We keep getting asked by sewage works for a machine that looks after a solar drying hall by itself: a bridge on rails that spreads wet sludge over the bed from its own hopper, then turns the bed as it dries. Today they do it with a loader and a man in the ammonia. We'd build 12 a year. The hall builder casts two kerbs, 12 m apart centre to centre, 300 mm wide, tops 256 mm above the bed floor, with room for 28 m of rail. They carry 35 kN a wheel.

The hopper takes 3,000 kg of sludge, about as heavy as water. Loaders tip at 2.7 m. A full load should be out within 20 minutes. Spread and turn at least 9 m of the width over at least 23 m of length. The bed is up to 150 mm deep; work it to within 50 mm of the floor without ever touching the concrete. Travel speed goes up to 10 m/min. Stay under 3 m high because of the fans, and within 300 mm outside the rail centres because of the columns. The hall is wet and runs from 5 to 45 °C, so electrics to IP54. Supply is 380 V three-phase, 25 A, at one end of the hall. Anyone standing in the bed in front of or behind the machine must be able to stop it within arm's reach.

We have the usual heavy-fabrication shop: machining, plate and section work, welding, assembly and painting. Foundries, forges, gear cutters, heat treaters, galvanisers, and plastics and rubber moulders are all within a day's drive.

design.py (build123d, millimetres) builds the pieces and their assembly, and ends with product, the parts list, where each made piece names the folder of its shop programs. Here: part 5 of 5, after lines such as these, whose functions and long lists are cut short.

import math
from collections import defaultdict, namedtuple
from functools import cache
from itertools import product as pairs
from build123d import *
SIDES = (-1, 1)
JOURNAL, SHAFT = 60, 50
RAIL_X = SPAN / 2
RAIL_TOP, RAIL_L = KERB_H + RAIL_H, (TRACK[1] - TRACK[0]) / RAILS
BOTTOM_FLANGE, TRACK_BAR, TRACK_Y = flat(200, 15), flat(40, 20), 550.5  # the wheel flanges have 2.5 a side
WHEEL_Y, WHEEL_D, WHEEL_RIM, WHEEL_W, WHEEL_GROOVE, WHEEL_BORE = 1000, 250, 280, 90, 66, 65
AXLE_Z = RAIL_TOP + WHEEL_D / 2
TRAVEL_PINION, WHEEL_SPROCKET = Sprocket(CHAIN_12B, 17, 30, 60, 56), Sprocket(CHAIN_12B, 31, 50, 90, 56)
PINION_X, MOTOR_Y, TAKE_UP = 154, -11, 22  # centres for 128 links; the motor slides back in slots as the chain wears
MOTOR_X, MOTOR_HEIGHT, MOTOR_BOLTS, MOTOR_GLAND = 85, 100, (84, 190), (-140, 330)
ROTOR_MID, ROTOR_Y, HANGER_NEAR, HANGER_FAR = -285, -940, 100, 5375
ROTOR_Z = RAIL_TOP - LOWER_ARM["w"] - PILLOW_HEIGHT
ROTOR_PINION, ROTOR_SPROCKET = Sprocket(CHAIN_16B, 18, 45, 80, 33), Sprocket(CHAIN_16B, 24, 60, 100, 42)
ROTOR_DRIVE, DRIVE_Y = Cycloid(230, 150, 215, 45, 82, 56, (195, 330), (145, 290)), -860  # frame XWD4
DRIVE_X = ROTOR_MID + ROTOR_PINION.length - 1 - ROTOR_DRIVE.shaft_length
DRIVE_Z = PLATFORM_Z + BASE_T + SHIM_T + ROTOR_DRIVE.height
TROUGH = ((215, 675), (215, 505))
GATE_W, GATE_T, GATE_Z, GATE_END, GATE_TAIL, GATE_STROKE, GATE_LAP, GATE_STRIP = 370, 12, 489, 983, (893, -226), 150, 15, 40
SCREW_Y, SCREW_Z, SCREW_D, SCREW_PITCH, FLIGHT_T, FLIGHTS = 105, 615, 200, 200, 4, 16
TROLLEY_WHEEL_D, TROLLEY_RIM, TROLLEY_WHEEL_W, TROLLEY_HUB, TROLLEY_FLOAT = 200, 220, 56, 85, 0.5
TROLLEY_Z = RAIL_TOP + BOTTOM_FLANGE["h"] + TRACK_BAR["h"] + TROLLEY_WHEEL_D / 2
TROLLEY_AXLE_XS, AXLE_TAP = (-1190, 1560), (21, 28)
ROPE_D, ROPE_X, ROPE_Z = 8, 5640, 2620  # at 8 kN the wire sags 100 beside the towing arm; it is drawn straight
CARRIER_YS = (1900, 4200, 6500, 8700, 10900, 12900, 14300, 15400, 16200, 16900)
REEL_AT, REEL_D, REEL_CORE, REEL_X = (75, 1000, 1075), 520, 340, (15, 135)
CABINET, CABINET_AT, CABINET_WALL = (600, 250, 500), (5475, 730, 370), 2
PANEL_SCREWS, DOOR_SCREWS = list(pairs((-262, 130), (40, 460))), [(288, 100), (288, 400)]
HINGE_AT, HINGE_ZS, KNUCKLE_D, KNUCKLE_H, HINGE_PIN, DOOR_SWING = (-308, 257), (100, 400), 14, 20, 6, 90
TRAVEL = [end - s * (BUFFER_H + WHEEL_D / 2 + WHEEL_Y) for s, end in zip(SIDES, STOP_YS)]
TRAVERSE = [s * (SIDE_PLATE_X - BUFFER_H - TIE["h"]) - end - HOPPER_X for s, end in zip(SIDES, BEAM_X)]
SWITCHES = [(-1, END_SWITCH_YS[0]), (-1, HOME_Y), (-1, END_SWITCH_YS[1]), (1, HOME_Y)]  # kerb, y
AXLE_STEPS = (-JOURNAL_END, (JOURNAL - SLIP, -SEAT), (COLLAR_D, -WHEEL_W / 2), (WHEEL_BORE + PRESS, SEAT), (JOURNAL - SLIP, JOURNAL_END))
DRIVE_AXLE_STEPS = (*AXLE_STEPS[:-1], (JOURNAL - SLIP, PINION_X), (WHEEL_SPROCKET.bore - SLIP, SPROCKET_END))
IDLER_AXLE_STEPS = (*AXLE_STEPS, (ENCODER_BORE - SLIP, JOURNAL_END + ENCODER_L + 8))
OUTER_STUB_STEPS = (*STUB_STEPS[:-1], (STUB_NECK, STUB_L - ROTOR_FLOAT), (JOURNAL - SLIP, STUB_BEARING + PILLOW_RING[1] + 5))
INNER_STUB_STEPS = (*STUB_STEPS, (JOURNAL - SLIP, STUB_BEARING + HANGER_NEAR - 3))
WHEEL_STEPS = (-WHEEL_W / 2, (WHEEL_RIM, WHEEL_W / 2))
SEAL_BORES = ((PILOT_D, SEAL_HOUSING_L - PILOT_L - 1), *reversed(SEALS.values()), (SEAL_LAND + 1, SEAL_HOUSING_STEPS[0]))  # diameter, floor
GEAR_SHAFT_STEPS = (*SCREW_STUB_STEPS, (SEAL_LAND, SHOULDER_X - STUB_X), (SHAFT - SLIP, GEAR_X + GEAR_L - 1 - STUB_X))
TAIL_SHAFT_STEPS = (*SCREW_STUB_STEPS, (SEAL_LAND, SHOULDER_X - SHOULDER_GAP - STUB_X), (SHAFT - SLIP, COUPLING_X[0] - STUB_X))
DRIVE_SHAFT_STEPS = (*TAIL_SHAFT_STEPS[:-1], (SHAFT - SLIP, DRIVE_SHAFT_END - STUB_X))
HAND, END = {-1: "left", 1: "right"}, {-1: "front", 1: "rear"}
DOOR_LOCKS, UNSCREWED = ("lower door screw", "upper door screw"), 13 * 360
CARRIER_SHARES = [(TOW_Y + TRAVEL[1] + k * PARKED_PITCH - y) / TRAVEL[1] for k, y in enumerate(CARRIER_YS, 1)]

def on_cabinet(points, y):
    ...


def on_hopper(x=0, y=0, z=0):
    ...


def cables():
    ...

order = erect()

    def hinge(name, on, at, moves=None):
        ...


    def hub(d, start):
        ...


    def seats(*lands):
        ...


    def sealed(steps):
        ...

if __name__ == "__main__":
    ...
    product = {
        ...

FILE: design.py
        "joints": [
            # Both slides range from buffer to buffer; in service the encoders and switches stop them short of that.
            {"name": "travel", "type": "slide", "on": "track", "moves": "bridge", "at": [-RAIL_X, 0, RAIL_TOP], "axis": [0, 1, 0], "range": TRAVEL, "lifts_off": True},
            *[hinge(f"{HAND[s]} {END[e]} wheel", "bridge", (s * RAIL_X, e * WHEEL_Y, AXLE_Z)) for s, e in pairs(SIDES, SIDES)],
            *[hinge(f"{HAND[s]} travel output", "bridge", (s * (RAIL_X + MOTOR_X), MOTOR_Y, AXLE_Z)) for s in SIDES],
            hinge("rotor drive", "bridge", (DRIVE_X, DRIVE_Y, DRIVE_Z), "rotor output"),
            *[hinge(f"{HAND[s]} rotor", "bridge", (ROTOR_MID + s * HANGER_NEAR, ROTOR_Y, ROTOR_Z)) for s in SIDES],
            hinge("reel", "bridge", REEL_AT, "reel drum"),
            {"name": "traverse", "type": "slide", "on": "bridge", "moves": "hopper", "at": list(on_hopper(0, -TRACK_Y, TROLLEY_Z - TROLLEY_WHEEL_D / 2)), "axis": [1, 0, 0], "range": TRAVERSE, "lifts_off": True},
            *[{**hinge(name, "hopper", on_hopper(x, 0, TROLLEY_Z)), "axis": [0, 1, 0]} for name, x in zip(("driven trolley axle", "idle trolley axle"), TROLLEY_AXLE_XS)],
            hinge("feeder", "hopper", on_hopper(0, SCREW_Y, SCREW_Z), "rear feed screw"),
            hinge("front feed screw", "hopper", on_hopper(0, -SCREW_Y, SCREW_Z)),
            {"name": "gate", "type": "slide", "on": "hopper", "moves": "gate", "at": list(on_hopper(z=GATE_Z)), "axis": [1, 0, 0], "range": [0, GATE_STROKE]},
            *[{"name": name, "type": "screw", "on": "bridge", "moves": name, "at": list(at), "axis": [0, 1, 0], "pitch": 1, "range": [0, UNSCREWED], "comes_out": True}
              for name, at in zip(DOOR_LOCKS, on_cabinet(DOOR_SCREWS, CABINET[1]))],
            {**hinge("door", "bridge", Vector(CABINET_AT) + Vector(*HINGE_AT, HINGE_ZS[0])), "axis": [0, 0, 1], "range": [0, DOOR_SWING], "after": dict.fromkeys(DOOR_LOCKS, UNSCREWED), "holds_by": "hand"},
            *[{"name": f"carrier {k}", "type": "slide", "on": "track", "moves": f"carrier {k}", "at": [ROPE_X, y, ROPE_Z], "axis": [0, 1, 0],
               "range": [end * CARRIER_SHARES[k - 1] for end in TRAVEL]} for k, y in enumerate(CARRIER_YS, 1)],
        ],
        "couples": [
            *[{"follows": f"{HAND[s]} {END[e]} wheel", "drive": "travel", "between": [f"Travel wheel-{k + 1}", f"Rail-{k // 2 + 5}"], "friction": True} for k, (s, e) in enumerate(pairs(SIDES, SIDES))],
            *[{"follows": f"{HAND[s]} travel output", "drive": f"{HAND[s]} front wheel", "between": [f"Travel sprocket-{k}", f"Wheel sprocket-{k}"], "belt": f"Travel chain-{k}"} for k, s in enumerate(SIDES, 1)],
            *[{"follows": f"{HAND[s]} rotor", "drive": "rotor drive", "between": [f"Rotor sprocket-{k}", f"Drive sprocket-{k}"], "belt": f"Rotor chain-{k}"} for k, s in enumerate(SIDES, 1)],
            {"follows": "driven trolley axle", "drive": "traverse", "between": ["Trolley wheel-1", "Track bar-1"], "friction": True},
            {"follows": "idle trolley axle", "drive": "traverse", "between": ["Trolley wheel-3", "Track bar-1"], "friction": True},
            {"follows": "front feed screw", "drive": "feeder", "ratio": -1, "between": ["Feeder gear-1", "Feeder gear-2"]},
            *[{"follows": f"carrier {k}", "drive": "travel", "ratio": share, "cable": True} for k, share in enumerate(CARRIER_SHARES, 1)],
        ],
        "drives": [
            # Travel is one axis with two motors kept in step: the left one is stated on the slide, the right one on its wheel
            {"joint": "travel", "by": ["Travel gearmotor-1", "Travel output-1"], "rated": 4000, "peak": 6000, "speed": 167, "brake": True},
            {"joint": "right front wheel", "by": ["Travel gearmotor-2", "Travel output-2"], "rated": 500, "peak": 750, "speed": 76, "brake": True},
            {"joint": "rotor drive", "by": ["Rotor gearmotor-1", "Rotor output-1"], "rated": 310, "peak": 465, "speed": 370, "brake": True},
            {"joint": "traverse", "by": ["Traverse gearmotor-1", "Traverse output-1"], "rated": 5000, "peak": 7500, "speed": 200, "brake": True},
            {"joint": "feeder", "by": ["Feeder gearmotor-1", "Feeder output-1"], "rated": 790, "peak": 1180, "speed": 144},
            {"joint": "gate", "by": ["Gate actuator-1", "Actuator rod-1"], "rated": 2000, "peak": 2000, "speed": 8, "brake": True},
            # The reel only keeps its cable taut; its angle follows the traverse
            {"joint": "reel", "by": ["Reel drive-1", "Reel drum-1"], "rated": 40, "peak": 60, "speed": 70, "brake": True},
        ],
        "tools": [{"on": "Trough-1", "at": list(on_hopper(z=TROUGH[1][1])), "payload_kg": 3000}],
        "bends": [[f"Switch leaf-{k}", f"Switch striker-{SIDES.index(s) + 1}"] for k, (s, _) in enumerate(SWITCHES, 1)],
        "stops": [
            *[{"joint": "travel", "at": end, "between": [f"Travel wheel-{k + 1}", f"Buffer-{2 * k + 1}"]} for k, end in enumerate(TRAVEL)],
            *[{"joint": "traverse", "at": end, "between": [f"Trolley tie-{k + 1}", f"Buffer-{2 * k + 5}"]} for k, end in enumerate(TRAVERSE)],
            *[{"joint": "door", "at": end, "between": ["Cabinet door-1", "Cabinet-1"]} for end in (0, DOOR_SWING)],
        ],
        # Mains: 3 x 380 V and earth, 25 A, from the isolator (fuses, residual-current breaker) on the rear post by the festoon, 4 x 4 mm2 and 12 pilot cores,
        #        to the mains terminal; the motors draw 18 A, cooling unit and heater 1 A. With the isolator locked off, festoon and bridge are dead.
        #        24 V, 10 A, from the power supply, for PLC, panel, sensors, contactor coils, brakes, horn and gate (9.3 A in all).
        # Travel motors (2 A each), rotor motor (5 A): inverters 1 to 3, by the left motor, right motor and rotor motor cables, 4 x 1.5 mm2 with screened pairs.
        # Reel motor (1.2 A): motor breaker and reel motor cable. Travel, rotor and reel brakes and horn: relay module, by the pairs of their cables.
        # Slip rings and the reel's cable: three phases, two earths, 24 V, 0 V, a CAN pair and its screen, 10 rings of 16, to the trolley's terminal box.
        # Traverse (2.7 A) and feeder motors (5 A), with their encoders and brake: the trolley's two inverters. Gate actuator and level sensor: its bus module.
        # Wheel, rotor and reel encoders, proximity switches and bed sensors: PLC inputs, each by its own cable or its motor's.
        # Pull wires, the four stop buttons and the hall's door switch: two channels to the safety relay, which drops both contactors and so all motors;
        #        the brakes close by spring. Only the panel's reset button closes the relay again; start, mode and jog come over the CAN pair.
        # The contactors' fourth poles, in series, feed the relay module with 24 V, and through it the brakes and the trolley's bus module and gate.
        # One loom joins the two terminal strips: both stop channels, the relay module's outputs and the right side's sensors.
        # Kerb switches: to the PLC by the pilot cores. An end switch bars travel toward its own end only; the two home switches zero and square the wheel encoders.
        # The PLC stops travel at 20 of skew, and slows it when the rotor passes its rated torque or a driven wheel slips. Over a proximity switch the trolley only creeps.
        # Earth: isolator to post, wire and rails; terminal strip to cabinet, door and bridge; by the reel's cable to the trolley; to each motor by its cable.
        "cables": cables(),  # one line for each loom, and the ties that hold them to the steel every 300 left off
        "order": order,
        "show": [
            {"move": {"gate": GATE_STROKE}, "seconds": 0.5},
            {"move": {"traverse": 3400, "feeder": 450, "reel": 1100}, "seconds": 1, "steady": True},
            {"move": {"traverse": 8500, "feeder": -220, "reel": -550}, "seconds": 1.5, "steady": True},
            {"move": {"gate": 0, "rotor drive": 360}, "seconds": 0.6},
            {"move": {"travel": 3600, "rotor drive": 1800, "traverse": 3400, "reel": 1100}, "seconds": 1.8, "steady": True},
            {"move": {"travel": 6000, "rotor drive": 2760, "traverse": 0, "reel": 0}, "seconds": 1.2, "steady": True},
        ],
        "tolerances": {
            "Travel wheel": hub(WHEEL_BORE, WHEEL_STEPS[0]), "Trolley wheel": hub(SHAFT, 0), "Feeder gear": hub(SHAFT, 0),
            "Travel sprocket": hub(TRAVEL_PINION.bore, 0), "Wheel sprocket": hub(WHEEL_SPROCKET.bore, 0),
            "Drive sprocket": hub(ROTOR_PINION.bore, 0), "Rotor sprocket": hub(ROTOR_SPROCKET.bore, 0),
            "Drive axle": seats(AXLE_STEPS[1], *DRIVE_AXLE_STEPS[3:]), "Idler axle": seats(AXLE_STEPS[1], *IDLER_AXLE_STEPS[3:]),
            "Inner stub": seats(INNER_STUB_STEPS[-1]), "Outer stub": seats(OUTER_STUB_STEPS[-1]),
            "Gear shaft": sealed(GEAR_SHAFT_STEPS), "Tail shaft": sealed(TAIL_SHAFT_STEPS), "Drive shaft": sealed(DRIVE_SHAFT_STEPS),
            "Seal housing": {"general": "ISO 2768-mK", "features": [{"at": [-d / 2, 0, floor + 5], "size": "H8", "ra": 1.6} for d, floor in SEAL_BORES[:-1]]},
            "together": [["Girder end plate", "Carriage side plate"]],
        },
        "stands": False,
        "mounted": ["Kerb-1", "Kerb-2", "Festoon foot-1", "Festoon foot-2"],
        "spec": {"grams": 16800000, "volts": 380, "watts": 7900, "ip": 54, "hot": {"Cabinet heater-1": 80}},
    }
